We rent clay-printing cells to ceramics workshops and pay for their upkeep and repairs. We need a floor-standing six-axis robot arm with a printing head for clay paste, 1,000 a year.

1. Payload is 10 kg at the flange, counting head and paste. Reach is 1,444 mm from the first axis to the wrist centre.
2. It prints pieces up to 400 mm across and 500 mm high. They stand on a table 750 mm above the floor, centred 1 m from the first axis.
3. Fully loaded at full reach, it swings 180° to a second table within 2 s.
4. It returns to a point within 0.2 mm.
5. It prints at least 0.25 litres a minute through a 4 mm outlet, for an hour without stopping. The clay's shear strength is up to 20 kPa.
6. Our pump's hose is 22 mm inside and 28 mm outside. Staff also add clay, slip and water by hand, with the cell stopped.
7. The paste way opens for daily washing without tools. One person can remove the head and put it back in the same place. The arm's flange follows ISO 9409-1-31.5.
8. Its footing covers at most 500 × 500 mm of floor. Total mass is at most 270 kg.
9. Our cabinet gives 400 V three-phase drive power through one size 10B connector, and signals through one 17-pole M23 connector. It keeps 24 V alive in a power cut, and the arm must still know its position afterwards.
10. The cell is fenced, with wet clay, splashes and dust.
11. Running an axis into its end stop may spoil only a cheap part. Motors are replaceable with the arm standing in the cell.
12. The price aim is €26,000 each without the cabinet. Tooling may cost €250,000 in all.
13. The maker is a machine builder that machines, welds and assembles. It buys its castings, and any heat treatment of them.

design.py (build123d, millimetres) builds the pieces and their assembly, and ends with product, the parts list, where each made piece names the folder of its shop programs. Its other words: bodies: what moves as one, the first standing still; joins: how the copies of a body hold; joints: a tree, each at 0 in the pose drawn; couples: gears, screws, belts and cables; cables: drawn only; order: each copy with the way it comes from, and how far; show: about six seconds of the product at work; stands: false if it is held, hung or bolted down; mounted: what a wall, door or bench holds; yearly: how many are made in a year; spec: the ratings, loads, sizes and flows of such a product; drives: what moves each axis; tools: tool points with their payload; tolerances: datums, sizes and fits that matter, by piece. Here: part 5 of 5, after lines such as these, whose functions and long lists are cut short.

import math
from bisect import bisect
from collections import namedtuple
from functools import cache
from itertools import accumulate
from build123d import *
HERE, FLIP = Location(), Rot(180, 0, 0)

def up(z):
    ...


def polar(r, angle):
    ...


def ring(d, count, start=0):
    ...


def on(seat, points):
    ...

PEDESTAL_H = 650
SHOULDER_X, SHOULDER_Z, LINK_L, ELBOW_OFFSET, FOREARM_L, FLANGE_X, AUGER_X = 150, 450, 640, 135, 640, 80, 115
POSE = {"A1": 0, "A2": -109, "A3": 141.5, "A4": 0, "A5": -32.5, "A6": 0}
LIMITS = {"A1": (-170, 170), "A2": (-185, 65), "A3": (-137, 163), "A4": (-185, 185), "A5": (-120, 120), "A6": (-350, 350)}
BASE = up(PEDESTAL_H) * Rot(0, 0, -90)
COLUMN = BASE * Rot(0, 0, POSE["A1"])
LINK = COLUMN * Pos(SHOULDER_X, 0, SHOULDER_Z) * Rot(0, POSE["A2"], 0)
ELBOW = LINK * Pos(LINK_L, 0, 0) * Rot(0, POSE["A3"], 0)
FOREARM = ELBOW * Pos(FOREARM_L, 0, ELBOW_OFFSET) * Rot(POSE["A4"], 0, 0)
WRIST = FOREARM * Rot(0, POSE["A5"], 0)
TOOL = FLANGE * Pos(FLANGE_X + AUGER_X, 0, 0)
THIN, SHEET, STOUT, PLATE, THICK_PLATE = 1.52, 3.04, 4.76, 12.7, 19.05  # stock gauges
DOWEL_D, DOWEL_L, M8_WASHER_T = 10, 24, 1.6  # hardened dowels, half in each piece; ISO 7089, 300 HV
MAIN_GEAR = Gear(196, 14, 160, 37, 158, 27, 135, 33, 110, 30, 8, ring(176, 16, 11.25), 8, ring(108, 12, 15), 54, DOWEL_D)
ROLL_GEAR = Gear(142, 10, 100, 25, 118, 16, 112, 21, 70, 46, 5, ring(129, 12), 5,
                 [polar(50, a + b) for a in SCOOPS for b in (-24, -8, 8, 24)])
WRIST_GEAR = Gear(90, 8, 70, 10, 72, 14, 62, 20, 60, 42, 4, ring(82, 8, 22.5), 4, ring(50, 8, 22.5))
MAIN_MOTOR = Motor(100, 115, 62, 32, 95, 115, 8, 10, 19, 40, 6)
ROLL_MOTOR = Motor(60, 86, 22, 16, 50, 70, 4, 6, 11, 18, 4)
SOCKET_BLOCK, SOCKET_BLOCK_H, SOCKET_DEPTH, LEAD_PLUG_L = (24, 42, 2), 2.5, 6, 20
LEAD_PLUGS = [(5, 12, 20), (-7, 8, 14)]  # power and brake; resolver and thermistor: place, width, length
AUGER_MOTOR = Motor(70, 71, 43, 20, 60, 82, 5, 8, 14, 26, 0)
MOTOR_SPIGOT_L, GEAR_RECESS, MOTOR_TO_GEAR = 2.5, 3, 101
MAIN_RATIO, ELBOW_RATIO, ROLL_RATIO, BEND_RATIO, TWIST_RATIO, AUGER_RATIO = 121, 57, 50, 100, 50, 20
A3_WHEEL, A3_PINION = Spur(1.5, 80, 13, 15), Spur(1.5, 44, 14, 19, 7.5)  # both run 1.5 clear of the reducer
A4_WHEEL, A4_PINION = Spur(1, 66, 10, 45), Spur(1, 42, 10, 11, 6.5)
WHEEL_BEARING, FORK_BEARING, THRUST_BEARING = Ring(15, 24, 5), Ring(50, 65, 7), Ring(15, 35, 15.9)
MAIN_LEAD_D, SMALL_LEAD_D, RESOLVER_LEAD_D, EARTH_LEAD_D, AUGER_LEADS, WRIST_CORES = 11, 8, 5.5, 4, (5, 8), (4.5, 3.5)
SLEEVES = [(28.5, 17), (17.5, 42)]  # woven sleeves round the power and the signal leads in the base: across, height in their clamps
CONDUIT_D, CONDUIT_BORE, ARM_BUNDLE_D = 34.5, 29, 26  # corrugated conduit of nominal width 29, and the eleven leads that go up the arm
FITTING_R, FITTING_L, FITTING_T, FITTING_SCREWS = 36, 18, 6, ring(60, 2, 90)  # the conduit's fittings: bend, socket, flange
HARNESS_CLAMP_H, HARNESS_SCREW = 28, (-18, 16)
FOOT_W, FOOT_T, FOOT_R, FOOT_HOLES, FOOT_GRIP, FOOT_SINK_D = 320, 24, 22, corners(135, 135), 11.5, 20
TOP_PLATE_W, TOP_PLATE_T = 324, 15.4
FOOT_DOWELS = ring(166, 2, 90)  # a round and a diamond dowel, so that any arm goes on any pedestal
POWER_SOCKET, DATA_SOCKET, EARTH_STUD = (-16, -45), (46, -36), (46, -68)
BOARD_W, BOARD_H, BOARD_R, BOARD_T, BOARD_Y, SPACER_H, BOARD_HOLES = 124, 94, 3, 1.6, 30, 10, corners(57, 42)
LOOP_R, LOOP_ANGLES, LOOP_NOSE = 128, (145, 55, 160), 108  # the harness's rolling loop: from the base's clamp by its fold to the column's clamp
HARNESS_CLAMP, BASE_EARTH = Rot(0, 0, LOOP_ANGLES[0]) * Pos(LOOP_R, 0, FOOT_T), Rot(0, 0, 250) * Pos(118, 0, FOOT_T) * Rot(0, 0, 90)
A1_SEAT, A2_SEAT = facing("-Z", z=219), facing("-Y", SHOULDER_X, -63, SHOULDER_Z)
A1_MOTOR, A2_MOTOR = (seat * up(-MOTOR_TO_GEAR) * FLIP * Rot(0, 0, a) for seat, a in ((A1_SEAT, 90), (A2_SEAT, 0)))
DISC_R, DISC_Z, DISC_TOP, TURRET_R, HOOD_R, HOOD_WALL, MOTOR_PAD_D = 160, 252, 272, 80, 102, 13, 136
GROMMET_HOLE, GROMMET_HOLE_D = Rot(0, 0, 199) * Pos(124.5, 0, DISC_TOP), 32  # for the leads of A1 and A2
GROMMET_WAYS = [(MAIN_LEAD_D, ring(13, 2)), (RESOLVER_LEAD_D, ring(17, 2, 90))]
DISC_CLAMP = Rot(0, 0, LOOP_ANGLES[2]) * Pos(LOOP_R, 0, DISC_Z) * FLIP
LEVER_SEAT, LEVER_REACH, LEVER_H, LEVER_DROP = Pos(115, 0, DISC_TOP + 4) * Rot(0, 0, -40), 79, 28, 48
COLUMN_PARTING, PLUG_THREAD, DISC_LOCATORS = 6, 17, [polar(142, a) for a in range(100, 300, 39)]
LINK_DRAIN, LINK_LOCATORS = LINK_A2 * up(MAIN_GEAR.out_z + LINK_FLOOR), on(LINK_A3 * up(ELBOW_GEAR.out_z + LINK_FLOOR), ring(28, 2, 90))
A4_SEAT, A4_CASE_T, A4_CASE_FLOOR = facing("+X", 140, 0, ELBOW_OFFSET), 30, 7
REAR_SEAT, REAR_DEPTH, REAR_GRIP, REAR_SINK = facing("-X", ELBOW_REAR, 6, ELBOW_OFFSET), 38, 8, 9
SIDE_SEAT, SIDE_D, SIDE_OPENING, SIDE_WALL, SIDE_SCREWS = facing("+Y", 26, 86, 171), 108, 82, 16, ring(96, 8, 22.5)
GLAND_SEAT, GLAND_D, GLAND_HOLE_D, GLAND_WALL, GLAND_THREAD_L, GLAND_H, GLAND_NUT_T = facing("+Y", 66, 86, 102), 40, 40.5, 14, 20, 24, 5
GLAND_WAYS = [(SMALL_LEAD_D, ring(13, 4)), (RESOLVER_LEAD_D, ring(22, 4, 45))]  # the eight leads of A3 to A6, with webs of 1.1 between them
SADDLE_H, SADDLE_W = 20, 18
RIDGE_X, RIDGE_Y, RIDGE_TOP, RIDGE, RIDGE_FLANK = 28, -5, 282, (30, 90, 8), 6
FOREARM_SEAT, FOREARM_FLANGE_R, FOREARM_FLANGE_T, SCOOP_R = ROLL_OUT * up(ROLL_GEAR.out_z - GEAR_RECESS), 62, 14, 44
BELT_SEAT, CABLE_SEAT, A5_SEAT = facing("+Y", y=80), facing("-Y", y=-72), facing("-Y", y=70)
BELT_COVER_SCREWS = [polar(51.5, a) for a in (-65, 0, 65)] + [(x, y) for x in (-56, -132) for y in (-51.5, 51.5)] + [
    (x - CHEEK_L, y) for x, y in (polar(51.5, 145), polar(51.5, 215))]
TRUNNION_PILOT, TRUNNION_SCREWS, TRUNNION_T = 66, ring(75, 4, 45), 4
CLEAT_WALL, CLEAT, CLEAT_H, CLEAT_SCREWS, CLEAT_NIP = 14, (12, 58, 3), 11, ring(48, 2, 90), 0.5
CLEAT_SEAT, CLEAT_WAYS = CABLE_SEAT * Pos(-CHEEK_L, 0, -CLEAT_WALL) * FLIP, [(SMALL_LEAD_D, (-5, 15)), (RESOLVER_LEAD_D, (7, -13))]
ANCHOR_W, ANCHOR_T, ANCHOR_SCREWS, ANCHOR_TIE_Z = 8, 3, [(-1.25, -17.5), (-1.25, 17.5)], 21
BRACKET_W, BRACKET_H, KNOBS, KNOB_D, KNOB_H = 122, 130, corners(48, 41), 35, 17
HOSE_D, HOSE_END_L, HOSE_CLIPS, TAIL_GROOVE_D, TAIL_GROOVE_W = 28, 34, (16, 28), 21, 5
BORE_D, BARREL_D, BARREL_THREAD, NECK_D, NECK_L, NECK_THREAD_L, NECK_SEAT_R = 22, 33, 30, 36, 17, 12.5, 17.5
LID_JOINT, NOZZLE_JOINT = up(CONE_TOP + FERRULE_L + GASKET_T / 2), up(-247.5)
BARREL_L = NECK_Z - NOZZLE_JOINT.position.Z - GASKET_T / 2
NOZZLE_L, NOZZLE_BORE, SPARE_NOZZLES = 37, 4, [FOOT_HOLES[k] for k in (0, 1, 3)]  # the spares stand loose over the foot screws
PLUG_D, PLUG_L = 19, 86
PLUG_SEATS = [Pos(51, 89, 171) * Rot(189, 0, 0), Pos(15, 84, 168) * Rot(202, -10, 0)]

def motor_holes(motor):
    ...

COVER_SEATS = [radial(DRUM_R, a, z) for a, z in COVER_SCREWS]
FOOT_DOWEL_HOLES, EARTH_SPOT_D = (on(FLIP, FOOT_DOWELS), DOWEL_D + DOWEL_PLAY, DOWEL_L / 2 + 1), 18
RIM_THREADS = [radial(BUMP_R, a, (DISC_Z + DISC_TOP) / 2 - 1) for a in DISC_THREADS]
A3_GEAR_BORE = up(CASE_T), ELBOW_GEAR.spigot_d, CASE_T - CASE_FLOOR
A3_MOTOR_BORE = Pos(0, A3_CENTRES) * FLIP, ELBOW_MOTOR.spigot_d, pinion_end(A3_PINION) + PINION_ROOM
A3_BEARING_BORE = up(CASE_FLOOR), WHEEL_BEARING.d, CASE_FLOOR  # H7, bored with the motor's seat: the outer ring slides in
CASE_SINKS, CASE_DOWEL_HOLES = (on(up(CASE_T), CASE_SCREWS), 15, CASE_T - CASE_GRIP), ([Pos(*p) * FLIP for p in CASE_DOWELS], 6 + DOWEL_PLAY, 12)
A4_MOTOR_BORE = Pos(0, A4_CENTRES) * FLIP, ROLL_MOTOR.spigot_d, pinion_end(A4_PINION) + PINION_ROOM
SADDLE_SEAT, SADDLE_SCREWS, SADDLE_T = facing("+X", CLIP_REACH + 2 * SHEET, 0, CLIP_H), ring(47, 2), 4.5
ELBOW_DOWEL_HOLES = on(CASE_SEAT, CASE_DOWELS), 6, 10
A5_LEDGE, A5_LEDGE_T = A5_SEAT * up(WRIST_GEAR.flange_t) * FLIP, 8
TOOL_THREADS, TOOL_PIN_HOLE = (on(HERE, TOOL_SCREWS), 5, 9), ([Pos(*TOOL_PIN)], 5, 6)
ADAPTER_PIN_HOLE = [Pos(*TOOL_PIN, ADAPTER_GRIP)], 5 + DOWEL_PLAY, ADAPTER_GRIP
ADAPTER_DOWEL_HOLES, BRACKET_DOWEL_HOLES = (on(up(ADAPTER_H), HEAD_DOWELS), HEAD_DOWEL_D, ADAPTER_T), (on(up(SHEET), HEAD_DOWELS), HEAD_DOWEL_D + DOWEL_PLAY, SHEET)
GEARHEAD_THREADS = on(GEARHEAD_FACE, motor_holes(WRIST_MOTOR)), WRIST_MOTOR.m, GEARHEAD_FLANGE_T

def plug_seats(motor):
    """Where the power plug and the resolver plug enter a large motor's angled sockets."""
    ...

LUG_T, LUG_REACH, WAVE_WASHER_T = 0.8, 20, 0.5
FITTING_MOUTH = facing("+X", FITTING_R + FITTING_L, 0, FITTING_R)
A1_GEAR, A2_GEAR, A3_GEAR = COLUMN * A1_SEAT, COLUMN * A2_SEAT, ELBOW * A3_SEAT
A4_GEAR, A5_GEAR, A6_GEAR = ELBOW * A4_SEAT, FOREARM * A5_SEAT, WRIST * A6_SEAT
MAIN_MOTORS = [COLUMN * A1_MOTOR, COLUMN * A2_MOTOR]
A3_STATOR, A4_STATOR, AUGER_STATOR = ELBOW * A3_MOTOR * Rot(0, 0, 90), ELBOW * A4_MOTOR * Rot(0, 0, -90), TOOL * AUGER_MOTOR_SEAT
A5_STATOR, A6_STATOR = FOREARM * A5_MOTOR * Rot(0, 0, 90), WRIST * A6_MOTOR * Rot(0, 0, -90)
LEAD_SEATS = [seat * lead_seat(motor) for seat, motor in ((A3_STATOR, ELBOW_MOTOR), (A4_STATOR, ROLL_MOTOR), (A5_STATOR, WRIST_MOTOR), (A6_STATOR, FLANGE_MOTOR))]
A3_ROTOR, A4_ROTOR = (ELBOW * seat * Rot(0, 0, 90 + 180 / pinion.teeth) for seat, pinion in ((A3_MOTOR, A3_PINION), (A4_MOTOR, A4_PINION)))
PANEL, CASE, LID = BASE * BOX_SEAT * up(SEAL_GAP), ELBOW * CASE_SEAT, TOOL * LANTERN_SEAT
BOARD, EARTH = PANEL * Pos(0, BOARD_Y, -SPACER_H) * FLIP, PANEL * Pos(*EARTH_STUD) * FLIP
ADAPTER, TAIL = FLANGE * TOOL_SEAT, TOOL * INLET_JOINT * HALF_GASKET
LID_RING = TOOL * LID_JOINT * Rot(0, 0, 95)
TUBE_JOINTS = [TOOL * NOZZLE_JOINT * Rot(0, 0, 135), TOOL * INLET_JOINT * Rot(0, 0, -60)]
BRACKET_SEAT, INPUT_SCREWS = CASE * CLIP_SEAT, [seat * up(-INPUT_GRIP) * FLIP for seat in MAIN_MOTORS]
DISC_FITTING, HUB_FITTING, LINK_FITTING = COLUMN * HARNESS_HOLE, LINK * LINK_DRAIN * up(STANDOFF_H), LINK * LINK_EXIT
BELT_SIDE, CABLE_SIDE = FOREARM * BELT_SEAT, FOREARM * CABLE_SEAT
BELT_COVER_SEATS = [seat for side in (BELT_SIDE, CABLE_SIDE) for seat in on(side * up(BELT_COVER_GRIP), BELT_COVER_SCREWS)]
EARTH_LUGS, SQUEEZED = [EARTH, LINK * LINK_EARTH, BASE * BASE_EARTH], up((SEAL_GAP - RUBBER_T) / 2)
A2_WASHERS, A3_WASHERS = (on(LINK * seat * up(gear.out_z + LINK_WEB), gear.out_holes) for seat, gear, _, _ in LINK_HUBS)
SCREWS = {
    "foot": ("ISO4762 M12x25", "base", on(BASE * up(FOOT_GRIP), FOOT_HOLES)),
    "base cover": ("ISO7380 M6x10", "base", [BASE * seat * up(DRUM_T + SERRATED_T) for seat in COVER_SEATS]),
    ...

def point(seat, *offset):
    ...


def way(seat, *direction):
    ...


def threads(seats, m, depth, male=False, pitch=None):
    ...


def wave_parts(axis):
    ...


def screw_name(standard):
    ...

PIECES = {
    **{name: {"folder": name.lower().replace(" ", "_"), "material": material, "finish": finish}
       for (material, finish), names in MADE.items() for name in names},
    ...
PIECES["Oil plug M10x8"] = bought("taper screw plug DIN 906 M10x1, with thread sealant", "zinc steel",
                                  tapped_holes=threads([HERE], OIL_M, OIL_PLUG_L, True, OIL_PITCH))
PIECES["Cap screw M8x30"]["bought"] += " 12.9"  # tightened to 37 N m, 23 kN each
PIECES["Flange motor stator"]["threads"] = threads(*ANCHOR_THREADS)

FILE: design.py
PIECES["A6 circular spline"]["threads"] = threads(*GEARHEAD_THREADS)
PIECES["Barrel"]["threads"] = threads([up(BARREL_L + 11)], BARREL_THREAD, 8, True)
PIECES["Hopper neck"]["threads"] = threads([FLIP], BARREL_THREAD, NECK_THREAD_L)


def one(*names, copy=1):
    return [f"{name}-{copy}" for name in names]


def several(name, *copies):
    return [f"{name}-{k}" for k in copies]


def screw_copies(label):
    standard, _, seats = SCREWS[label]
    before = sum(len(s) for kind, _, s in list(SCREWS.values())[:list(SCREWS).index(label)] if kind == standard)
    return several(screw_name(standard), *range(before + 1, before + len(seats) + 1))


def motor_case(label, copy=1):
    return one(f"{label} stator", f"{label} brake", f"{label} resolver", copy=copy)


def whole_motor(label, copy=1):
    return motor_case(label, copy) + one(f"{label} rotor", copy=copy)


AUGER_CASE = one("Auger motor shield", "Auger motor stator", "Auger motor brake", "Auger motor encoder")
GEARBOX_CASE = one("Gearbox housing", "Gearbox ring", "Gearbox adapter")
ON_HOPPER = one("Hopper ferrule", "Hopper neck", "Inlet tube", "Side stub", "Chute", "Hopper bracket")
CLINCH_NUTS, COVER_WASHERS = several("Clinch nut", 1, 2, 3, 4), several("Cover lock washer", *range(1, len(BELT_COVER_SEATS) + 1))
HOLE_PLUGS, HUB_WASHERS = several("Hole plug", *range(1, len(DISC_LOCATORS) + 1)), several("Hub washer", *range(1, len(A2_WASHERS + A3_WASHERS) + 1))
SMALL_PLUGS = [one("Small power plug", "Small signal plug", copy=k) for k in (1, 2, 3, 4)]
HANGING_PLUGS = ("signal plug", "power plug")
BODIES = {
    "base": one("Floor plate", "Pedestal post", "Top plate", "Base frame", "Main reducer carrier"),
    "column": one("Column", "Stop lever", "A2 stop", "Conduit elbow", "Lead grommet", "Long gauge cartridge") + ["Harness clamp-2"] + several("Dowel", 4, 5) + HOLE_PLUGS
    + motor_case("Main motor") + motor_case("Main motor", 2) + [
        copy for name in ("Main reducer case", "Main case O-ring", "Input seal", "Power plug", "Resolver plug",
                          "A2 buffer", "Blanking plug") for copy in several(name, 1, 2)],
    "link": one("Link arm", "A3 reducer carrier", "Link clamp", "Conduit flange", "A3 dowel", "Gauge cartridge") + ["Dowel-3"] + several("Standoff", 1, 2) + HUB_WASHERS
    + one("Main reducer carrier", "Carrier O-ring", "Earth lug", "Earth lock washer", "Conduit flange", "End cap", copy=2),
    "elbow": one("Elbow housing", "A3 gear case", "A3 reducer case", "A3 case O-ring", "Wheel bearing outer ring", "Elbow motor O-ring", "A3 stop",
                 "Cable bracket", "Cable saddle", "Rear cover", "Side cover", "Cable gland", "Eyebolt", "A4 circular spline", "A4 gear case",
                 "Cable sleeve", "A3 gauge cartridge", "Rear gasket", "Side gasket", "A4 input seal", "A4 case O-ring", "A4 motor O-ring")
    + one("End cap", "Gland nut") + ["Dowel-6"] + motor_case("Elbow motor") + motor_case("Roll motor") + SMALL_PLUGS[0] + SMALL_PLUGS[1]
    + [copy for name in ("A3 buffer", "Case dowel") for copy in several(name, 1, 2)],
    "forearm": one("Forearm", "A4 flexspline", "A5 circular spline", "Motor plate", "Tension pin", "Toothed belt", "Belt gasket", "Belt cover",
                   "Trunnion", "Fork bearing inner ring", "Lead cleat") + motor_case("Wrist motor") + one("Belt gasket", "Belt cover", "Long gauge cartridge", copy=2)
    + ["Gauge cartridge-2"] + several("Edge bush", 1, 2) + SMALL_PLUGS[2] + CLINCH_NUTS + COVER_WASHERS,
    "wrist": one("Wrist head", "A5 flexspline", "Fork bearing outer ring", "Motor cap", "Cap gasket", "A6 circular spline", "Front cap", "Flange seal")
    + motor_case("Flange motor") + SMALL_PLUGS[3] + ["Lead anchor-1"],
    "tool": one("Tool flange", "A6 flexspline", "Flange dowel", "Adapter", "Gusset", "Hopper cone", "Inlet ferrule", "Hose tail", "Hose end", "Barrel",
                "Nozzle", "Lid gasket", "Lid clamp half", "Lid clamp wing", "Coupling housing", "Coupling band", "Thrust bearing outer ring", "Shaft seal",
                "Head dowel", "Diamond pin", "Lid peg", "Circlip") + ON_HOPPER + GEARBOX_CASE + AUGER_CASE + several("Star knob", 1, 2, 3, 4)
    + [copy for name in ("Hose clip", "Tube gasket", "Tube clamp half", "Tube clamp wing") for copy in several(name, 1, 2)],
    "auger": one("Drive shaft", "Thrust bearing inner ring", "Shaft key", "Coupling", "Feed rotor", "Paddle", "Auger", "Gearbox carrier")
    + several("Paddle pin", 1, 2),
    "A1 rotor": one("Main motor rotor", "Main reducer input gear", "Sealing washer"),
    "A2 rotor": one("Main motor rotor", "Main reducer input gear", "Sealing washer", copy=2),
    "A3 input": one("A3 reducer input shaft", "A3 wheel", "Wheel bearing inner ring"),
    "A3 rotor": one("Elbow motor rotor", "A3 pinion", "Pinion washer"),
    "A4 input": one("A4 wave generator", "A4 wheel"),
    "A4 rotor": one("Roll motor rotor", "A4 pinion", "A4 pinion washer"),
    "A5 input": one("A5 wave generator", "Pulley"),
    "A5 rotor": one("Wrist motor rotor", "Pulley spacer") + ["Pulley-2"],
    "A6 rotor": one("Flange motor rotor", "A6 wave generator"),
    "auger rotor": one("Auger motor rotor", "Gearbox sun"),
    **{name: one("Auger " + name) for name in HANGING_PLUGS},
}
for label, (_, owner, _) in SCREWS.items():
    BODIES[owner] += screw_copies(label)

JOINS = [
    *[["Pedestal post-1", plate, "weld"] for plate in one("Floor plate", "Top plate")],  # MIG
    *[[copy, "Hopper cone-1", "weld"] for copy in ON_HOPPER],  # TIG
    *[[*one(a, b), "weld"] for a, b in (("Gusset", "Hopper bracket"), ("Inlet ferrule", "Inlet tube"))],
    # Of the presses, the plugs are held by a nut or latch, the gearbox's sun by a clamping hub;
    # pins are m6 in H7, and they and the clinched stud and nuts are drawn at their nominal size
    *[[*one(a, b), "press"] for a, b in (
        ("A3 wheel", "A3 reducer input shaft"), ("Wheel bearing inner ring", "A3 reducer input shaft"),
        ("A4 wheel", "A4 wave generator"), ("A4 input seal", "A4 gear case"), ("Pulley", "A5 wave generator"),
        ("Tension pin", "Forearm"), ("Fork bearing inner ring", "Trunnion"), ("Flange seal", "Front cap"),
        ("Flange dowel", "Tool flange"), ("Thrust bearing outer ring", "Coupling housing"), ("Thrust bearing inner ring", "Drive shaft"),
        ("Shaft seal", "Coupling housing"), ("Lid peg", "Coupling housing"), ("Gearbox sun", "Auger motor rotor"),
        ("Head dowel", "Adapter"), ("Diamond pin", "Adapter"), ("Diamond dowel", "Top plate"),
        ("Hose end", "Hose tail"), ("A1 buffer", "Stop post"), ("Earth stud", "Connector plate"), ("Stop post", "Base frame"),
        ("A3 dowel", "A3 reducer carrier"), ("Lead grommet", "Column"), ("End cap", "A3 gear case"), ("Edge bush", "Forearm"))],
    ["Pulley-2", "Wrist motor rotor-1", "press"], ["Edge bush-2", "Trunnion-1", "press"], ["End cap-2", "A3 reducer carrier-1", "press"],
    *[[plug, host, "press"] for plugs, host in zip(SMALL_PLUGS, one("Elbow motor stator", "Roll motor resolver", "Wrist motor resolver", "Flange motor stator"))
      for plug in plugs],
    *[join for k in (1, 2) for join in (
        [f"Input seal-{k}", "Column-1", "press"], [f"Case dowel-{k}", "Elbow housing-1", "press"], [f"Paddle pin-{k}", "Drive shaft-1", "press"],
        [f"Power plug-{k}", f"Main motor brake-{k}", "press"], [f"Resolver plug-{k}", f"Main motor resolver-{k}", "press"],
        [f"A2 buffer-{k}", "A2 stop-1", "glue"], [f"A3 buffer-{k}", "A3 stop-1", "glue"], [f"Hose clip-{k}", "Hose end-1", "clamp"])],
    *[[f"Dowel-{k}", host, "press"] for k, host in enumerate(
        ("Top plate-1", *several("Main reducer carrier", 1, 2), "Column-1", "Column-1", "A3 gear case-1"), 1)],
    *[[plug, "Column-1", "press"] for plug in HOLE_PLUGS],
    *[[nut, "Motor plate-1", "press"] for nut in CLINCH_NUTS],
    ["Cable sleeve-1", "A4 gear case-1", "snap"],
    ["Coupling band-1", "Coupling housing-1", "press"],
    ["Rim seal-1", "Base cover-1", "clamp"],
    *[[jaw, copy, "clamp"] for jaw, pair in (("Lid clamp half-1", one("Hopper ferrule", "Coupling housing")), ("Tube clamp half-1", one("Barrel", "Nozzle")),
                                             ("Tube clamp half-2", one("Inlet ferrule", "Hose tail"))) for copy in pair],
    *[[spare, "Base frame-1", "rests"] for spare in several("Fine nozzle", 1, 2, 3)],
]


def held(seats, d, position):
    return [{"at": point(seat, 0, 0, -2), "d": d, "size": "H7", "position": position} for seat in seats]


def drawing(features, *datums):
    return {"general": "ISO 2768-mK", "features": features} | ({"datums": list(datums)} if datums else {})


# The large motors stand within 0.05 of their gears' axes, and the spur stages keep 0.07 to 0.17 of their backlash
TOLERANCES = {
    "Column": drawing(held([A1_SEAT, A2_SEAT], MAIN_GEAR.spigot_d, 0.06) + held([A1_MOTOR, A2_MOTOR], MAIN_MOTOR.spigot_d, 0.04),
                      point(A2_SEAT, 94, 0, 0), point(A2_SEAT, MAIN_GEAR.spigot_d / 2, 0, -20)),
    "A3 gear case": drawing(held(*CASE_DOWEL_HOLES[:2], 0.025) + [held([seat], d, 0.04)[0] for seat, d, _ in (A3_GEAR_BORE, A3_BEARING_BORE, A3_MOTOR_BORE)],
                            point(HERE, 0, -40, 0), point(HERE, WHEEL_BEARING.d / 2, 0, 6)),
    "A4 gear case": drawing(held([up(A4_CASE_T)], ROLL_GEAR.spigot_d, 0.04) + held(A4_MOTOR_BORE[:1], ROLL_MOTOR.spigot_d, 0.04),
                            point(HERE, 0, -43, A4_CASE_T - GEAR_RECESS), point(HERE, ROLL_GEAR.spigot_d / 2, 0, A4_CASE_T - 2)),
    "Forearm": drawing(held([A5_LEDGE], WRIST_GEAR.nose_d, 0.04) + held([CABLE_SEAT], TRUNNION_PILOT, 0.04),
                       point(CABLE_SEAT, -70, 0, 0), point(A5_LEDGE, WRIST_GEAR.nose_d / 2, 0, -4)),
    **{piece: drawing(held(seats, d, 0.02)) for piece, (seats, d, _) in (
        ("Elbow housing", ELBOW_DOWEL_HOLES), ("Tool flange", TOOL_PIN_HOLE))},
    "Top plate": drawing(held(on(up(TOP_PLATE_T), FOOT_DOWELS), DOWEL_D, 0.1)),
    "Base frame": drawing(held(*FOOT_DOWEL_HOLES[:2], 0.04)),
    "Hopper bracket": drawing(held(*BRACKET_DOWEL_HOLES[:2], 0.05)),
    "Adapter": drawing(held(*ADAPTER_PIN_HOLE[:2], 0.02) + held(*ADAPTER_DOWEL_HOLES[:2], 0.02)),
}


# ---- Joints and drives
def hinge(name, parent, child, seat, *axis):
    joint = {"name": name, "type": "hinge", "on": parent, "moves": child, "at": point(seat), "axis": way(seat, *axis)}
    return joint | ({"range": [limit - POSE[name] for limit in LIMITS[name]]} if name in LIMITS else {})


# The ranges are the bare arm's; its wrist axes are limited in software. The controller's limits for this head are A5 -100 to +93, since
# motor and barrel come close to the forearm there, and A4 and A6 +-90 for its hose and leads
JOINTS = [
    hinge("A1", "base", "column", A1_GEAR, 0, 0, -1), hinge("A2", "column", "link", A2_GEAR, 0, 0, -1),
    hinge("A3", "link", "elbow", A3_GEAR, 0, 0, -1), hinge("A4", "elbow", "forearm", A4_GEAR),
    hinge("A5", "forearm", "wrist", A5_GEAR, 0, 0, -1), hinge("A6", "wrist", "tool", A6_GEAR), hinge("auger", "tool", "auger", LID, 0, 0, -1),
    *[hinge(name, parent, name, seat, 0, 0, sign) for name, parent, seat, sign in (
        ("A1 rotor", "column", MAIN_MOTORS[0], 1), ("A2 rotor", "column", MAIN_MOTORS[1], 1), ("A3 input", "elbow", A3_GEAR, -1),
        ("A3 rotor", "elbow", A3_ROTOR, 1), ("A4 input", "elbow", A4_GEAR, 1), ("A4 rotor", "elbow", A4_ROTOR, -1),
        ("A5 input", "forearm", A5_GEAR, -1), ("A5 rotor", "forearm", A5_STATOR, -1), ("A6 rotor", "wrist", A6_STATOR, -1),
        ("auger rotor", "tool", AUGER_STATOR, -1))],
    *[hinge(name, "tool", name, TOOL * seat) | {"slack": True} for name, seat in zip(HANGING_PLUGS, PLUG_SEATS)],  # they hang free on their leads
]
COUPLES = [
    *[{"follows": follows, "drive": drive, "ratio": ratio, "between": between, "unit": True} for follows, drive, ratio, between in (
        ("A1 rotor", "A1", -MAIN_RATIO, one("Main reducer input gear", "Main reducer carrier")),
        ("A2 rotor", "A2", MAIN_RATIO, one("Main reducer input gear", "Main reducer carrier", copy=2)),
        ("A3 input", "A3", -ELBOW_RATIO, one("A3 reducer input shaft", "A3 reducer carrier")),
        ("A4 input", "A4", -ROLL_RATIO, one("A4 wave generator", "A4 flexspline")),
        ("A5 input", "A5", -BEND_RATIO, one("A5 wave generator", "A5 flexspline")),
        ("A6 rotor", "A6", -TWIST_RATIO, one("A6 wave generator", "A6 flexspline")),
        ("auger rotor", "auger", AUGER_RATIO, one("Gearbox sun", "Gearbox carrier")))],
    {"follows": "A3 rotor", "drive": "A3 input", "ratio": -A3_WHEEL.teeth / A3_PINION.teeth, "between": one("A3 pinion", "A3 wheel")},
    {"follows": "A4 rotor", "drive": "A4 input", "ratio": -A4_WHEEL.teeth / A4_PINION.teeth, "between": one("A4 pinion", "A4 wheel")},
    {"follows": "A5 rotor", "drive": "A5 input", "between": several("Pulley", 2, 1), "belt": "Toothed belt-1"},
]
# Each torque is the lesser of the gear's rating and of what the motor gives through it, at 0.8 (cycloidal), 0.7 (strain wave) or 0.9.
# A4's sealed gear and its lip seal first take 0.95 of the 2 N m at their input.
DRIVES = [{"joint": joint, "by": one(f"{motor} stator", f"{motor} rotor", copy=copy), "rated": rated, "peak": peak, "speed": speed, "brake": True}
          for joint, motor, copy, rated, peak, speed in (
              ("A1", "Main motor", 1, 600, 1500, 220), ("A2", "Main motor", 2, 600, 1500, 210), ("A3", "Elbow motor", 1, 245, 612, 270),
              ("A4", "Roll motor", 1, 35, 98, 380), ("A5", "Wrist motor", 1, 40, 82, 310), ("A6", "Flange motor", 1, 22, 56, 490),
              ("auger", "Auger motor", 1, 23, 60, 900))]


# ---- Order of assembly
def put(copies, seat, travel, *direction):
    return {"put": [copies] if isinstance(copies, str) else copies, "from": way(seat, *direction), "travel": travel}


def drive(*labels):
    """Screws go in along their own axes; those that point the same way in one step."""
    steps = []
    for label in labels:
        standard, _, seats = SCREWS[label]
        sets = {}
        for copy, seat in zip(screw_copies(label), seats):
            sets.setdefault(tuple(way(seat)), []).append(copy)
        steps += [{"put": copies, "from": list(axis), "travel": int(standard.split("x")[1]) + 3} for axis, copies in sets.items()]
    return steps


def steer(copy, seat, *moves):
    return {"put": [copy], "path": [way(seat, *move) for move in moves]}


def slip_in(label, seat, points):
    """Screws that come in from the side, over their holes."""
    length = int(SCREWS[label][0].split("x")[1])
    return [steer(copy, seat, (0, 0, length + 1), (x, y, 0)) for copy, (x, y) in zip(screw_copies(label), points)]


def group(name, first, steps):
    return {"group": name, "steps": [{"put": [first] if isinstance(first, str) else first}, *steps]}


def aside(name, first, steps, seat, travel, *direction):
    return [group(name, first, steps), put("@" + name, seat, travel, *direction)]


def main_reducer(k, seat):
    rings = [put(f"Main case O-ring-{k}", seat * FLIP, 40), put(f"Carrier O-ring-{k}", seat, 5), put(f"Dowel-{k + 1}", seat, 15)]
    return [*aside(f"A{k} reducer", one("Main reducer case", "Main reducer carrier", copy=k), rings, seat, 45), *drive(f"A{k} case")]


def main_motor(k):
    seat = MAIN_MOTORS[k - 1]
    steps = [put(f"Main reducer input gear-{k}", seat * FLIP, 45), put(f"Sealing washer-{k}", seat * FLIP, 80), *drive(f"A{k} input")]
    return [put(f"Input seal-{k}", seat, 20), *aside(f"A{k} motor", whole_motor("Main motor", k), steps, seat, 240), *drive(f"A{k} motor"),
            put(one("Power plug", "Resolver plug", copy=k), seat * FLIP, 12)]


def clamp_on(label, seat, copy=1):  # its halves are hinged, and swing shut
    return [put(f"{label} clamp half-{copy}", seat, 30, 0, 1, 0), put(f"{label} clamp wing-{copy}", seat, 30, 0, -1, 0)]


def bearing(label):
    return one(f"{label} bearing inner ring", f"{label} bearing outer ring")


COLUMN_STEPS = [put("Stop lever-1", COLUMN * LEVER_SEAT, 60, 1, 0, 0), *drive("lever", "column plugs"), *main_reducer(1, A1_GEAR),
                put(one("Conduit elbow", "Lead grommet", "Long gauge cartridge") + HOLE_PLUGS, COLUMN, 25), put("Harness clamp-2", A1_GEAR, 70),
                *drive("disc fitting", "disc clamp"),
                *[put(f"Blanking plug-{k}", COLUMN * seat, 10) for k, seat in enumerate(RIM_THREADS, 1)]]
BASE_STEPS = [put("Stop post-1", BASE, 40), put("A1 buffer-1", BASE, 50), put("Harness clamp-1", BASE, 230),
              *[put(copy, BASE, 30) for copy in one("Earth lug", "Earth lock washer", copy=3)], *drive("harness clamp", "base earth", "A1 drain"),
              put("Base cover-1", BASE, 220), *[put(f"Serrated washer-{k}", BASE * seat, 5) for k, seat in enumerate(COVER_SEATS, 1)],
              *drive("base cover"), put("Rim seal-1", BASE, 20),
              *aside("column", "Column-1", COLUMN_STEPS, BASE, 90), *drive("A1 output")]
PANEL_STEPS = [put("Motor socket-1", PANEL, 30), *drive("socket"), put("Data socket-1", PANEL, 20), put("Data socket nut-1", BOARD, 20),
               put("Earth stud-1", PANEL, 20), *[put(copy, EARTH, 16) for copy in one("Earth lug", "Earth lock washer", "Earth nut")],
               put(several("Spacer", 1, 2, 3, 4), BOARD, 8), put("Resolver board-1", BOARD, 20), *drive("board")]
A3_STEPS = [*aside("A3 reducer", one("A3 reducer case", "A3 reducer carrier", "A3 reducer input shaft"),
                   [put("A3 dowel-1", CASE, 15), put("A3 case O-ring-1", CASE * FLIP, 50), put("A3 wheel-1", CASE * FLIP, 25),
                    put(bearing("Wheel"), CASE * FLIP, 8), put("End cap-2", CASE, 10)], CASE, 55),
            *drive("A3 case"),
            *aside("A3 motor", whole_motor("Elbow motor"), [put("Elbow motor O-ring-1", CASE, 30), put("A3 pinion-1", CASE, 28),
                                                            put("Pinion washer-1", CASE, 5), *drive("A3 pinion")], A3_STATOR, 45),
            *drive("A3 motor", "A3 plugs"), put("End cap-1", CASE * FLIP, 10),
            put("Dowel-6", CASE, 15), put("A3 gauge cartridge-1", CASE * FLIP, 55),
            put("A3 stop-1", CASE, 30), *drive("A3 stop"), put(several("A3 buffer", 1, 2), CASE, 30),
            put("Cable bracket-1", BRACKET_SEAT, 20), *drive("cable bracket"), put("Cable saddle-1", BRACKET_SEAT * SADDLE_SEAT, 20), *drive("saddle")]
A4_STEPS = [put("A4 input seal-1", A4_GEAR, 30), *drive("A4 plug"),
            *aside("A4 motor", whole_motor("Roll motor"), [*[put(copy, A4_GEAR, 22) for copy in one("A4 motor O-ring", "A4 pinion", "A4 pinion washer")],
                                                           *drive("A4 pinion")], A4_ROTOR, 30),
            *drive("A4 motor")]

ELBOW_STEPS = [put(several("Case dowel", 1, 2), CASE, 15), put("Cable gland-1", ELBOW * GLAND_SEAT, 25), steer("Gland nut-1", ELBOW, (0, -60, 0), (-190, 0, 0)),
               *aside("A4 gear", one(*wave_parts("A4")), [put(one("A4 wheel", "A4 case O-ring"), A4_ROTOR, 28)], A4_GEAR, 50), *drive("A4 case"),
               group("A4 drive", "A4 gear case-1", A4_STEPS), steer("@A4 drive", ELBOW, (-22.5, 0, 0), (0, 6, 0), (-200, 0, 0)),
               *drive("A4 drive"), put("Cable sleeve-1", A4_ROTOR, 250),
               *aside("A3 drive", "A3 gear case-1", A3_STEPS, CASE, 130), *drive("gear case"),
               put(SMALL_PLUGS[0] + SMALL_PLUGS[1], LEAD_SEATS[0], 50), put("Eyebolt-1", ELBOW, 18)]
HOPPER_STEPS = [put("Hopper ferrule-1", TOOL, 20), put("Hopper neck-1", TOOL * FLIP, 20), put("Inlet tube-1", TAIL, 40), put("Inlet ferrule-1", TAIL, 20),
                put("Side stub-1", ADAPTER, 20), put("Chute-1", ADAPTER, 60),
                *aside("bracket", "Hopper bracket-1", [put("Gusset-1", ADAPTER, 80)], ADAPTER * FLIP, 60)]
AUGER_STEPS = [put(bearing("Thrust"), LID * FLIP, 32), put("Circlip-1", LID * FLIP, 15), put("Shaft seal-1", LID * FLIP, 12),
               put("Lid peg-1", LID * FLIP, 15), put("Drive shaft-1", LID * FLIP, 70),
               put("Shaft key-1", ADAPTER, 45), put("Coupling-1", LID, 90),
               put(GEARBOX_CASE + one("Gearbox carrier", "Gearbox sun"), LID, 50), *drive("coupling"),
               *slip_in("gearbox", LID, motor_holes(AUGER_MOTOR)),
               put(AUGER_CASE + ["Auger motor rotor-1"], LID, 35), *drive("auger motor"),
               put("Feed rotor-1", LID * FLIP, 145), put("Paddle pin-1", ADAPTER * FLIP, 65),
               put("Paddle-1", LID * FLIP, 60), put("Paddle pin-2", ADAPTER * FLIP, 65), put("Auger-1", LID * FLIP, 32), *drive("keeper")]
A6_STEPS = [put(whole_motor("Flange motor"), A6_STATOR, 25), *drive("A6 motor")]
# The cores of A6 are threaded through the loose trunnion, and are plugged in and tied through its open seat
WRIST_STEPS = [*aside("wrist head", "Wrist head-1", [put("Cap gasket-1", A6_STATOR, 10), put("Motor cap-1", A6_STATOR, 10), *drive("motor cap")], A4_GEAR, 160),
               put(one(*wave_parts("A5")), BELT_SIDE, 40), *drive("A5 case", "A5 output"),
               *aside("A6 drive", one(*wave_parts("A6")), A6_STEPS, A6_GEAR, 130), *drive("A6 case"),
               put(SMALL_PLUGS[3], CABLE_SIDE, 50), put("Lead anchor-1", CABLE_SIDE, 45), *drive("anchor"),
               *aside("trunnion", "Trunnion-1", [put(bearing("Fork"), BELT_SIDE, 12), put("Edge bush-2", CABLE_SIDE, 16)], CABLE_SIDE, 35), *drive("trunnion"),
               put("Edge bush-1", CABLE_SIDE, 16), steer("Lead cleat-1", FOREARM, (0, 10, 0), (20, 0, 0), (0, 135, 0)), *drive("cleat"),
               put("Front cap-1", A6_GEAR, 30), *drive("front cap"), put("Flange seal-1", A6_GEAR, 15), put("Tool flange-1", A6_GEAR, 20), *drive("A6 output")]
A5_STEPS = [*aside("motor plate", "Motor plate-1", [put(CLINCH_NUTS, BELT_SIDE, 20)], BELT_SIDE, 25), *drive("A5 motor"),
            put("Pulley spacer-1", BELT_SIDE, 20), put("Pulley-2", BELT_SIDE, 15)]
ORDER = [
    {"put": ["Floor plate-1"]}, put("Pedestal post-1", BASE, 20), put("Top plate-1", BASE, 20), put(one("Dowel", "Diamond dowel"), BASE, 15),
    *aside("turntable", "Base frame-1", BASE_STEPS, BASE, 30), *drive("foot"),
    put("Plate gasket-1", PANEL, 10), *aside("panel", "Connector plate-1", PANEL_STEPS, PANEL, 40), *drive("panel"),
    *main_motor(1), *main_reducer(2, A2_GEAR), *main_motor(2),
    put(several("Dowel", 4, 5), A2_GEAR, 15), put("A2 stop-1", A2_GEAR, 60), *drive("A2 stop"), put(several("A2 buffer", 1, 2), A2_GEAR, 40),
    put("Link arm-1", A2_GEAR, 50), put(HUB_WASHERS[:len(A2_WASHERS)], A2_GEAR, 100), *drive("A2 output", "A2 drain"),
    put("Conduit flange-2", LINK_FITTING, 25), *drive("link fitting"), put("Gauge cartridge-1", A2_GEAR, 25),
    *[put(copy, A2_GEAR, 100) for copy in ("Earth lug-2", "Earth lock washer-2", "Link clamp-1")], *drive("link earth", "link clamp"),
    put(several("Standoff", 1, 2), A2_GEAR, 100), put("Conduit flange-1", A2_GEAR, 45), *drive("hub fitting"),
    *aside("elbow", "Elbow housing-1", ELBOW_STEPS, A3_GEAR * FLIP, 40), put(HUB_WASHERS[len(A2_WASHERS):], A3_GEAR, 60), *drive("A3 output"),
    put("Forearm-1", A4_GEAR, 20), *slip_in("A4 output", FOREARM * FOREARM_SEAT, ROLL_GEAR.out_holes),
    put("Gauge cartridge-2", BELT_SIDE, 25), put("Long gauge cartridge-2", A4_GEAR, 35), *WRIST_STEPS,
    put("Tension pin-1", BELT_SIDE, 12),
    *aside("A5 motor", whole_motor("Wrist motor"), A5_STEPS, BELT_SIDE, 105), put(SMALL_PLUGS[2], CABLE_SIDE, 70), put("Pulley-1", BELT_SIDE, 15),
    {"put": ["Toothed belt-1"], "in_place": "wound"},  # it is endless, and is flexed over the pulleys with the plate slack
    *drive("belt tension", "plate lock"),
    *[put(copies, side, 25) for k, side in enumerate((BELT_SIDE, CABLE_SIDE)) for copies in (
        *one("Belt gasket", "Belt cover", copy=k + 1), COVER_WASHERS[k * len(BELT_COVER_SCREWS):(k + 1) * len(BELT_COVER_SCREWS)])],
    *[put(f"{label} {part}-1", ELBOW * seat, 20) for label, seat in (("Rear", REAR_SEAT), ("Side", SIDE_SEAT)) for part in ("gasket", "cover")],
    *drive("belt cover", "rear cover", "side cover"),
    put("Flange dowel-1", ADAPTER, 10), *aside("adapter", "Adapter-1", [put(one("Head dowel", "Diamond pin"), ADAPTER, 10), *drive("knobs")], ADAPTER, 15), *drive("adapter"),
    *aside("hopper", "Hopper cone-1", HOPPER_STEPS, ADAPTER, 35),
    *[steer(f"Star knob-{k}", ADAPTER, (0, 0, 25.5), (3 * x, 0, 0)) for k, (x, _) in enumerate(KNOBS, 1)],
    put("Lid gasket-1", LID, 10), *aside("auger drive", "Coupling housing-1", AUGER_STEPS, LID, 340), *clamp_on("Lid", LID_RING),
    {"put": ["Coupling band-1"], "in_place": "wound"},  # it is endless, and is stretched over the motor
    put("Barrel-1", LID * FLIP, 140),
    put("Tube gasket-1", LID * FLIP, 10), put("Nozzle-1", LID * FLIP, 10), *clamp_on("Tube", TUBE_JOINTS[0]),
    put("Tube gasket-2", TAIL, 10), put("Hose tail-1", TAIL, 10), *clamp_on("Tube", TUBE_JOINTS[1], 2),
    put("Hose end-1", TAIL, 35), put("Hose clip-1", TAIL, 35), put("Hose clip-2", TAIL, 25),
    put("Auger signal plug-1", TOOL, 120, 0, 1, 0), put("Auger power plug-1", TOOL, 120, 0, 1, 0),
    *[steer(f"Fine nozzle-{k}", BASE, (0, 0, 5), (x, y, 0)) for k, (x, y) in enumerate(SPARE_NOZZLES, 1)],
]

# ---- Cables. From the cabinet, which holds the drives and the two-channel stop circuit that cuts them:
#   400 V three-phase drive outputs, motor socket: A1 and A2 15 A peak (4G1.5 + brake pair, 11 across); A3 8 A, A4 and auger 5 A, A5 and A6 3 A (4G0.5 + pair, 8 across).
#     Every motor has one plug for its power and brake, and another for its signals.
#   24 V 4 A, motor socket: the seven brakes, a pair in each power lead
#   24 V 0.5 A from the cabinet's battery-backed rail, and the serial link, data socket: the resolver board, which reads six resolvers and thermistors,
#     one screened lead a motor; when the mains fail it counts on until the brakes have stopped the arm, and keeps the turns
#   5 V 0.2 A, data socket: the auger's encoder
#   Earth, motor socket: a wire each to the stud on the plate and the screws in the base frame and link arm, and a core to every motor's case.
#     The lugs lie on bare metal, as the base frame does on the pedestal.
FRAMES = {"base": BASE, "column": COLUMN, "link": LINK, "elbow": ELBOW, "forearm": FOREARM, "wrist": WRIST, "tool": TOOL}
Spot = namedtuple("Spot", "owner at ahead", defaults=[None])


def via(owner, *points, frame=None, ahead=None):
    frame = frame or FRAMES[owner]
    return [Spot(owner, Vector(point(frame, *p)), ahead and Vector(way(frame, *ahead))) for p in points]


def along_z(owner, frame, start, end, place=(0, 0)):
    return via(owner, (*place, start), (*place, end), frame=frame, ahead=(0, 0, 1 if end > start else -1))


def heading(route, k):
    steps = [b.at - a.at for a, b in zip(route[max(k - 1, 0):k + 1], route[max(k - 1, 0) + 1:k + 2])]
    return route[k].ahead or sum((step / step.length ** 2 for step in steps), Vector()).normalized()


def swept(route, radius):
    """Straight runs, with an arc at each corner."""
    spots = []
    for before, corner, after in zip(route, route[1:], route[2:]):
        first, second = (corner.at - before.at).normalized(), (after.at - corner.at).normalized()
        turn, inward = math.acos(first.dot(second)), (second - first * first.dot(second)).normalized()
        start, count = corner.at - first * radius * math.tan(turn / 2), math.ceil(turn / 0.55)
        for sin, cos in ((math.sin(turn * k / count), math.cos(turn * k / count)) for k in range(count + 1)):
            spots.append(Spot(corner.owner, start + (first * sin + inward * (1 - cos)) * radius, first * cos + inward * sin))
    spots = [route[0], *spots, route[-1]]
    return [spot for spot, following in zip(spots, spots[1:]) if (following.at - spot.at).length > 2] + spots[-1:]


def back(route):
    return [spot._replace(ahead=spot.ahead and -spot.ahead) for spot in route[::-1]]


def beside(route, u, v, side=(0, 0, 1)):
    """One lead of a bundle, which keeps its place round the bundle's middle line; u starts toward side."""
    lead, side = [], Vector(side)
    for k, (owner, middle, _) in enumerate(route):
        ahead = heading(route, k)
        halfway = ahead + (lead[-1].ahead if lead else ahead)
        side = (side - halfway * (side.dot(ahead) / halfway.dot(ahead))).normalized()
        lead.append(Spot(owner, middle + side * u + ahead.cross(side) * v, ahead))
    return lead


def midway(first, second):
    return [Spot(a.owner, (a.at + b.at) / 2) for a, b in zip(first, second)]


def cable(d, route, finish="#35323a rubber"):
    return {"d": d, "finish": finish, "through": [[owner, [round(v, 1) for v in at], [round(v, 3) for v in heading(route, k)]]
                                                  for k, (owner, at, _) in enumerate(route)]}


def band(d, route, k, width, finish="black plastic"):
    """A tie or a turn of tape."""
    k %= len(route)
    return cable(d, [Spot(route[k].owner, route[k].at + heading(route, k) * side * width / 2) for side in (-1, 1)], finish)


def in_drum(owner, angle, z):
    return via(owner, (*polar(LOOP_R, angle), z))[0]


# A1: the leads lie greased in two sleeves, one inside the other's fold, which rolls round the tower at R88 and R68
LOOP_LOW, LOOP_HIGH = FOOT_T + SLEEVES[0][1], DISC_Z - SLEEVES[0][1]
BASE_LOOP = [*via("base", (0, 8, SLEEVES[0][1]), frame=BASE * HARNESS_CLAMP, ahead=(0, -1, 0)),
             *(in_drum("base", angle, LOOP_LOW) for angle in range(LOOP_ANGLES[0] - 24, LOOP_ANGLES[1], -22)),
             *(in_drum("column" if z > 0 else "base", LOOP_ANGLES[1] - math.degrees(nose * LOOP_NOSE / LOOP_R), LOOP_LOW + (1 + z) * (LOOP_HIGH - LOOP_LOW) / 2)
               for nose, z in (polar(1, angle) for angle in range(-90, 91, 20))),
             *(in_drum("column", angle, LOOP_HIGH) for angle in range(LOOP_ANGLES[1] + 21, LOOP_ANGLES[2], 21)),
             *via("column", (0, -8, SLEEVES[0][1]), frame=COLUMN * DISC_CLAMP, ahead=(0, -1, 0))]
# A2: a conduit 920 long, of R110 or more, ends on the joint's axis and keeps its shape; the leads twist in it by 140 degrees a metre
SHOULDER_LOOP = (via("column", (0, 0, 0), frame=DISC_FITTING * FITTING_MOUTH, ahead=(0, 0, 1))
                 + via("column", (-176, -121, 296), (-221, -124, 260), (-247, -145, 214), (-254, -186, 175), (-244, -239, 156), (-222, -291, 162), (-196, -331, 194),
                       (-167, -348, 241), (-134, -348, 288), (-49, -333, 363), (49, -309, 416), (99, -286, 435), (136, -244, 446))
                 + via("link", (0, 0, FITTING_L), frame=HUB_FITTING, ahead=(0, 0, -1)))
# A3: a conduit 860 long, which swings over the link's outer side at R105 or more
ELBOW_LOOP = (via("link", (0, 0, FITTING_L), frame=LINK_FITTING, ahead=(0, 0, 1))
              + via("link", (433, -181, -138), (416, -206, -191), (404, -254, -228), (406, -314, -238), (427, -369, -222), (462, -403, -186))
              + via("elbow", (504, -406, -142), (542, -377, -104), (566, -326, -83), (574, -265, -78), (563, -143, -87), frame=LINK)
              + via("elbow", (0, SADDLE_W / 2, SADDLE_H), frame=BRACKET_SEAT * SADDLE_SEAT, ahead=(0, 1, 0)))
ARM_RUN = (swept(via("column", (50, -70, -46), (0, 0, -46), (0, 0, FITTING_R), (FITTING_R + FITTING_L, 0, FITTING_R), frame=DISC_FITTING), FITTING_R)[1:-1]
           + SHOULDER_LOOP
           + swept(via("link", (0, 0, 80), (0, 0, HARNESS_CLAMP_H), (54, 0, HARNESS_CLAMP_H), (120, 0, 62), (200, 0, 64), frame=LINK * LINK_DRAIN), FITTING_R)[1:])
ELBOW_RUN = (swept(via("link", (8, 80, -52), (0, 0, -52), (0, 0, 0), frame=LINK_FITTING), FITTING_R)[1:-1] + ELBOW_LOOP
             + via("elbow", (119, 24, 11), (106, 68, 6), (88, 120, 22), (73, 152, 56), (67, 146, 88)))
GLAND = ELBOW * GLAND_SEAT
REAR_RUN, REAR_TURN = swept(via("elbow", (62, 74, 106), (62, 43, 106), (38, 42, 146), (-30, 40, 146)), 30), -86
WRIST_RUN = (swept(via("elbow", (70, 80, 98), (70, 70, 98), (42, 0, 135), (100, 0, 135)), 30)[3:] + via("elbow", (165, 0, 135))
             + via("forearm", (-440, 0, 0), (-290, 0, 0)))
A2_RUN = via("column", (-112, 4, 326), (-66, 88, 326), (30, 152, 334), (130, 180, 346), (200, 154, 354), (221, 106, 364), (204, 73, 375), (169, 71, 383))
# A5: past the cleat the leads of A6 go on as two plaits of fine-stranded cores, in a slack bow under the cover and along the joint's axis
WRIST_BOW = swept(via("forearm", (-100, -85, 0), (-92, -85, 0), (-62, -85, 28), (-32, -85, 0), (0, -85, 0), (0, -60, 0)), 18)[2:-1]
# Each lead's place in its sleeve and in the shoulder's conduit, power first and then signal; in the elbow's conduit they lie as in the gland, but closer
SLEEVE_PLACES = {"A1": [(3, 7.7), (30.5, 0)], "A2": [(7.9, -2.2), (27.8, 4.8)], "A3": [(-6.6, 7.1), (22.2, 4.8)], "A4": [(1.7, -9.6), (19.5, 0)],
                 "A5": [(-9.7, -0.3), (22.2, -4.8)], "A6": [(-6.1, -7.6), (27.8, -4.8)], "auger": [(-1.6, -0.9), (25, 0)], "earth": [(10.7, 4.8)]}
ARM_PLACES = {"A3": [(7.6, -4.4), (-6.3, -7.8)], "A4": [(-8.7, -1.4), (-7.3, 6.8)], "A5": [(0.8, -8.8), (-3, 2.4)], "A6": [(8, 3.7), (2.3, -0.1)],
              "auger": [(-0.5, 8.8), (-2.3, -2.9)], "earth": [(5.6, 9.2)]}
GLAND_PLACES, CLOSER, QUAD_PLACES = {"A3": (2, 2), "A4": (3, 1), "A5": (0, 3), "A6": (1, 0)}, 0.88, [ring(8.2, 2), ring(11, 2, 90)]
BOARD_PLUGS = [(x, 39) for x in (-39, -13, 13, 39)] + [(x, -39) for x in (39, 13)]
BOARD_INLET = (-9, -39)
SOCKET_BACK = PANEL * Pos(*POWER_SOCKET, STOUT - 20) * FLIP
DATA_BACK = PANEL * Pos(*DATA_SOCKET, STOUT - 16) * FLIP


def up_the_arm(name, kind):
    return beside(BASE_LOOP, *SLEEVE_PLACES[name][kind]) + beside(ARM_RUN, *ARM_PLACES[name][kind])


def main_lead(k, axis, kind):
    """To A1 or A2, through the grommet in the disc; kind: 0 power, 1 signal."""
    loop, place = beside(BASE_LOOP, *SLEEVE_PLACES[axis][kind]), GROMMET_WAYS[kind][1][k]
    under = loop[-1].at.Z - PEDESTAL_H - DISC_TOP
    rise = swept([loop[-1], *along_z("column", COLUMN * GROMMET_HOLE, under, 3, place)], FITTING_R)[1:]
    plug = via("column", (0, 0, (52, 36)[kind]), frame=MAIN_MOTORS[k] * plug_seats(MAIN_MOTOR)[kind], ahead=(0, 0, -1))
    return loop + rise + (beside(A2_RUN, (3, -5.5)[kind], 0) if k else []) + plug


def small_lead(k, axis, kind):
    """To A3, A4 or A5, or to the cleat for A6; k counts from A3."""
    (x, y), quad = GLAND_WAYS[kind][1][GLAND_PLACES[axis][kind]], QUAD_PLACES[kind][k % 2]
    outside = back(beside(back(ELBOW_RUN + along_z("elbow", GLAND, GLAND_H, 8)), CLOSER * x, CLOSER * y, way(GLAND, 1, 0, 0)))[:-2]
    route = up_the_arm(axis, kind) + outside + along_z("elbow", GLAND, GLAND_H, 8, (x, y))
    if k < 2:
        run, plug = beside(REAR_RUN, *quad, way(ELBOW, -1, 0, -1)), into_plug("elbow", k, kind)[1]
        behind = [Spot("elbow", spot.at + Vector(way(ELBOW, REAR_TURN - (ELBOW.inverse() * Pos(spot.at)).position.X, 0, 0))) for spot in (run[-1], plug)]
        return route + run[:-1] + swept([run[-1], *behind, plug], 26)
    d, places = CLEAT_WAYS[kind]
    route += beside(WRIST_RUN, *quad, way(ELBOW, 1, 0, 1)) + via("forearm", *((end * CLEAT[0] / 2, places[k % 2], d / 2 - CLEAT_NIP) for end in (-1, 1)),
                                                                 frame=FOREARM * CLEAT_SEAT, ahead=(1, 0, 0))
    return route + into_plug("forearm", k, kind)[1:] * (axis == "A5")


def into_plug(owner, k, kind):
    return along_z(owner, LEAD_SEATS[k], LEAD_PLUG_L - SOCKET_DEPTH + 6, LEAD_PLUG_L - SOCKET_DEPTH, (LEAD_PLUGS[kind][0], 0))


def motor_leads(k, axis):
    """Power and brake from the motor socket, the resolver from the board."""
    starts = along_z("base", SOCKET_BACK, 0, 4, (10.5 * k - 26, -4)), along_z("base", BOARD, BOARD_T, 14, BOARD_PLUGS[k])
    leads = []
    for kind, d in enumerate((MAIN_LEAD_D if k < 2 else SMALL_LEAD_D, RESOLVER_LEAD_D)):
        route = starts[kind] + (main_lead(k, axis, kind) if k < 2 else small_lead(k - 2, axis, kind))
        leads.append(cable(d, route))
        if axis == "A6":
            side = 2 * kind - 1
            out = swept([route[-1], *via("forearm", (-126, -55, 12.5 * side), (-122, -85, 8 * side), (-100, -85, 4 * side))], 15)[:-1]
            leads.append(cable(WRIST_CORES[kind], out + beside(WRIST_BOW, 3.5 * side, 0, way(FOREARM, 0, 0, 1)) + into_plug("wrist", 3, kind)))
    return leads


OVER_ELBOW = via("link", (520, -194, 0), (600, -190, 0), (640, -222, 8), (652, -240, 62), (672, -190, 112)) + via(
    "elbow", (-84, -134, 110), (-50, -100, 205), (-2, -72, 262), (18, -68, 304), (81, -90, 347), (184, -105, 352), (324, -84, 328))
AUGER_LOOPS = [via("forearm", (-194, -33, 156), (-76, 52, 120), (-26, 122, 86), (14, 160, 56)) + via("tool", (-104, 170, -14), (-66, 142, -37), (-15, 112, -11)),
               via("forearm", (-194, -29, 161), (-76, 57, 125), (-24, 133, 93), (28, 182, 58)) + via("tool", (-96, 180, -20), (-64, 157, -7), (-27, 131, 37))]
AUGER_TAILS = [via("tool", (32, 75, 212), (33, 57, 281), (33, 50, 380), (23, 42, 398)),
               via("tool", (15, 69, 212), (6, 60, 270), (-6, 58, 345), (-2, 52, 372), (6, 43, 358))]


def auger_lead(k, start):
    """From the base through the link, over the eyebolt, in a free loop to its in-line plug, and up to the motor."""
    route = start + up_the_arm("auger", 1 - k) + beside(via("link", (390, -202, 0)) + OVER_ELBOW, *polar(3.4, 180 * k)) + AUGER_LOOPS[k]
    plug = via(HANGING_PLUGS[k], *((0, 0, z) for z in (PLUG_L + 22, PLUG_L, 0, -10)), frame=TOOL * PLUG_SEATS[k])
    return [cable(AUGER_LEADS[k], part, "#6d6a73 plastic") for part in (route + plug[:3], plug[2:] + AUGER_TAILS[k])]


HOSE = (via("tool", (0, 0, 12 + HOSE_END_L), (0, 0, 24 + HOSE_END_L), frame=TAIL)
        + via("tool", (5, -210, 128), (14, -240, 96), (13, -254, 38), (-2, -242, -28), (-33, -206, -74), (-69, -163, -85), (-113, -135, -72), (-158, -124, 0),
              (-202, -112, 101), (-249, -86, 163))
        + via("forearm", (-203, -40, 127), (-260, -7, 135), (-311, 31, 131), (-358, 77, 112), (-348, 122, 91), (-302, 149, 77), (-237, 132, 80), (-195, 83, 88),
              (-180, 20, 86), (-196, -56, 70), (-236, -116, -10))
        + via("link", (468, -186, -180), (450, -246, -66), (380, -258, 40), (119, -248, 35), (-17, -242, -32))
        + via("base", (227, -271, 328), (253, -305, 199), (270, -339, 60), (260, -364, -84), (233, -358, -222), (167, -325, -334), (88, -263, -407),
              (-30, -230, -475), (-230, -172, -567), (-420, -120, HOSE_D / 2 - PEDESTAL_H)))  # on to the paste pump
CABLES = [
    *[lead for k, axis in enumerate(POSE) for lead in motor_leads(k, axis)],
    cable(4, via("base", (0, 0, 0), (0, 0, 14), frame=DATA_BACK) + via("base", (*BOARD_INLET, 20), (*BOARD_INLET, BOARD_T), frame=BOARD)),
    *[cable(EARTH_LEAD_D, via("base", (x, 12, 0), (x, 13, 14), frame=SOCKET_BACK) + run + via(owner, *end, (-LUG_REACH, 0, 2.7), frame=lug), "#9ab82c rubber")
      for x, owner, lug, run, end in (
          (28, "base", EARTH_LUGS[0], [], [(-48, -5, 42), (-63, 2, 31), (-61, 4, 12), (-44, 2, 3)]),
          (22, "link", EARTH_LUGS[1], up_the_arm("earth", 0)[:len(BASE_LOOP) + ARM_RUN.index(SHOULDER_LOOP[-1]) + 2], [(-22, 14, 42), (-36, 4, 20)]),
          (-22, "base", EARTH_LUGS[2], via("base", (-122, -44, 40)), [(-40, 6, 5)]))],
    *auger_lead(0, along_z("base", DATA_BACK, 0, 4, (4, 0))), *auger_lead(1, along_z("base", SOCKET_BACK, 0, 4, (0, 10))),
    *[cable(d, beside(BASE_LOOP, height - SLEEVES[0][1], 0), "black plastic") for d, height in SLEEVES],
    *[cable(CONDUIT_D, loop, "#4a474d plastic") for loop in (SHOULDER_LOOP, ELBOW_LOOP)],  # the corrugated conduits are drawn smooth
    band(HOSE_D + 2, HOSE, 14, 16), band(ARM_BUNDLE_D + 0.5, ELBOW_RUN, -4, 4), band(19, A2_RUN, 5, 4), band(17, OVER_ELBOW, -4, 4),
    band(17, midway(*AUGER_LOOPS), 1, 4), band(17, midway(*AUGER_TAILS), 0, 4), band(11, AUGER_LOOPS[1], -2, 26, "#e8c65a plastic"),
    band(17, along_z("wrist", LEAD_SEATS[3], ANCHOR_TIE_Z, 0, (ANCHOR_SCREWS[0][0], 0)), 0, 3),
    cable(HOSE_D, HOSE, "#b3a9cc plastic"),  # the wire-wound feed hose, drawn smooth
    cable(4, via("elbow", (RIDGE_X, -44, 298), (90, -48, 282), (200, -14, 270), (318, 26, 280)), "zinc steel"),
]


# ---- Show
def nozzle_at(x, y, z, auger):
    """Joint values that hold the head upright, with the wrist centre z above the base and the auger over x, y."""
    reach, rise, forearm = math.hypot(x, y) - SHOULDER_X - FLANGE_X - AUGER_X, z - SHOULDER_Z, math.hypot(FOREARM_L, ELBOW_OFFSET)
    span = math.hypot(reach, rise)
    a2 = -math.degrees(math.atan2(rise, reach) + math.acos((LINK_L ** 2 + span ** 2 - forearm ** 2) / (2 * LINK_L * span)))
    a3 = math.degrees(math.acos((span ** 2 - LINK_L ** 2 - forearm ** 2) / (2 * LINK_L * forearm)) + math.atan2(ELBOW_OFFSET, FOREARM_L))
    angles = {"A1": math.degrees(math.atan2(y, x)), "A2": a2, "A3": a3, "A4": 0, "A5": -a2 - a3, "A6": 0}
    return {axis: round(angle - POSE[axis], 1) for axis, angle in angles.items()} | {"auger": auger}


SHOW = [
    {"move": nozzle_at(0, -900, 640, 0), "seconds": 1.1},
    {"move": {"auger": 240}, "seconds": 0.3, "steady": True},
    {"move": nozzle_at(820, 0, 400, 240), "seconds": 1.1},
    *[{"move": nozzle_at(1020 - x, -y, 400 + 2 * k, 240 + 140 * k), "seconds": 0.2, "steady": True} for k, (x, y) in enumerate(ring(400, 12, 30), 1)],
    {"move": nozzle_at(900, 300, 560, 2280) | {"A4": 45, "A6": -20}, "seconds": 0.9},
    {"move": nozzle_at(0, 900, 700, 2280) | {"A4": -45, "A6": 20}, "seconds": 1},
    {"move": dict.fromkeys(POSE, 0), "seconds": 1.2},
]

product = {
    "name": "Six-axis robot arm with a paste printing extruder",
    "yearly": 1000,
    "pieces": PIECES,
    "bodies": BODIES,
    "joins": JOINS,
    "joints": JOINTS,
    "couples": COUPLES,
    "drives": DRIVES,
    "tools": [{"on": "Tool flange-1", "at": point(ADAPTER), "payload_kg": 10}],  # head (9.2 kg) and paste (0.5 kg) are this load, not added to it
    "tolerances": TOLERANCES,
    "cables": CABLES,
    "order": ORDER,
    "show": SHOW,
    "stands": False,
    "mounted": ["Floor plate-1"],
    "spec": {"grams": 240000, "volts": 400,  # arm 160 kg; head 10 kg and pedestal 70 kg are estimates
             "flows": [{"of": "clay paste", "in": point(TAIL, 0, 0, 38), "out": point(TOOL * NOZZLE_JOINT, 0, 0, 3 - NOZZLE_L), "bore": NOZZLE_BORE}],
             "mates": [["Tool flange-1", "PCD 31.5"]]},
}
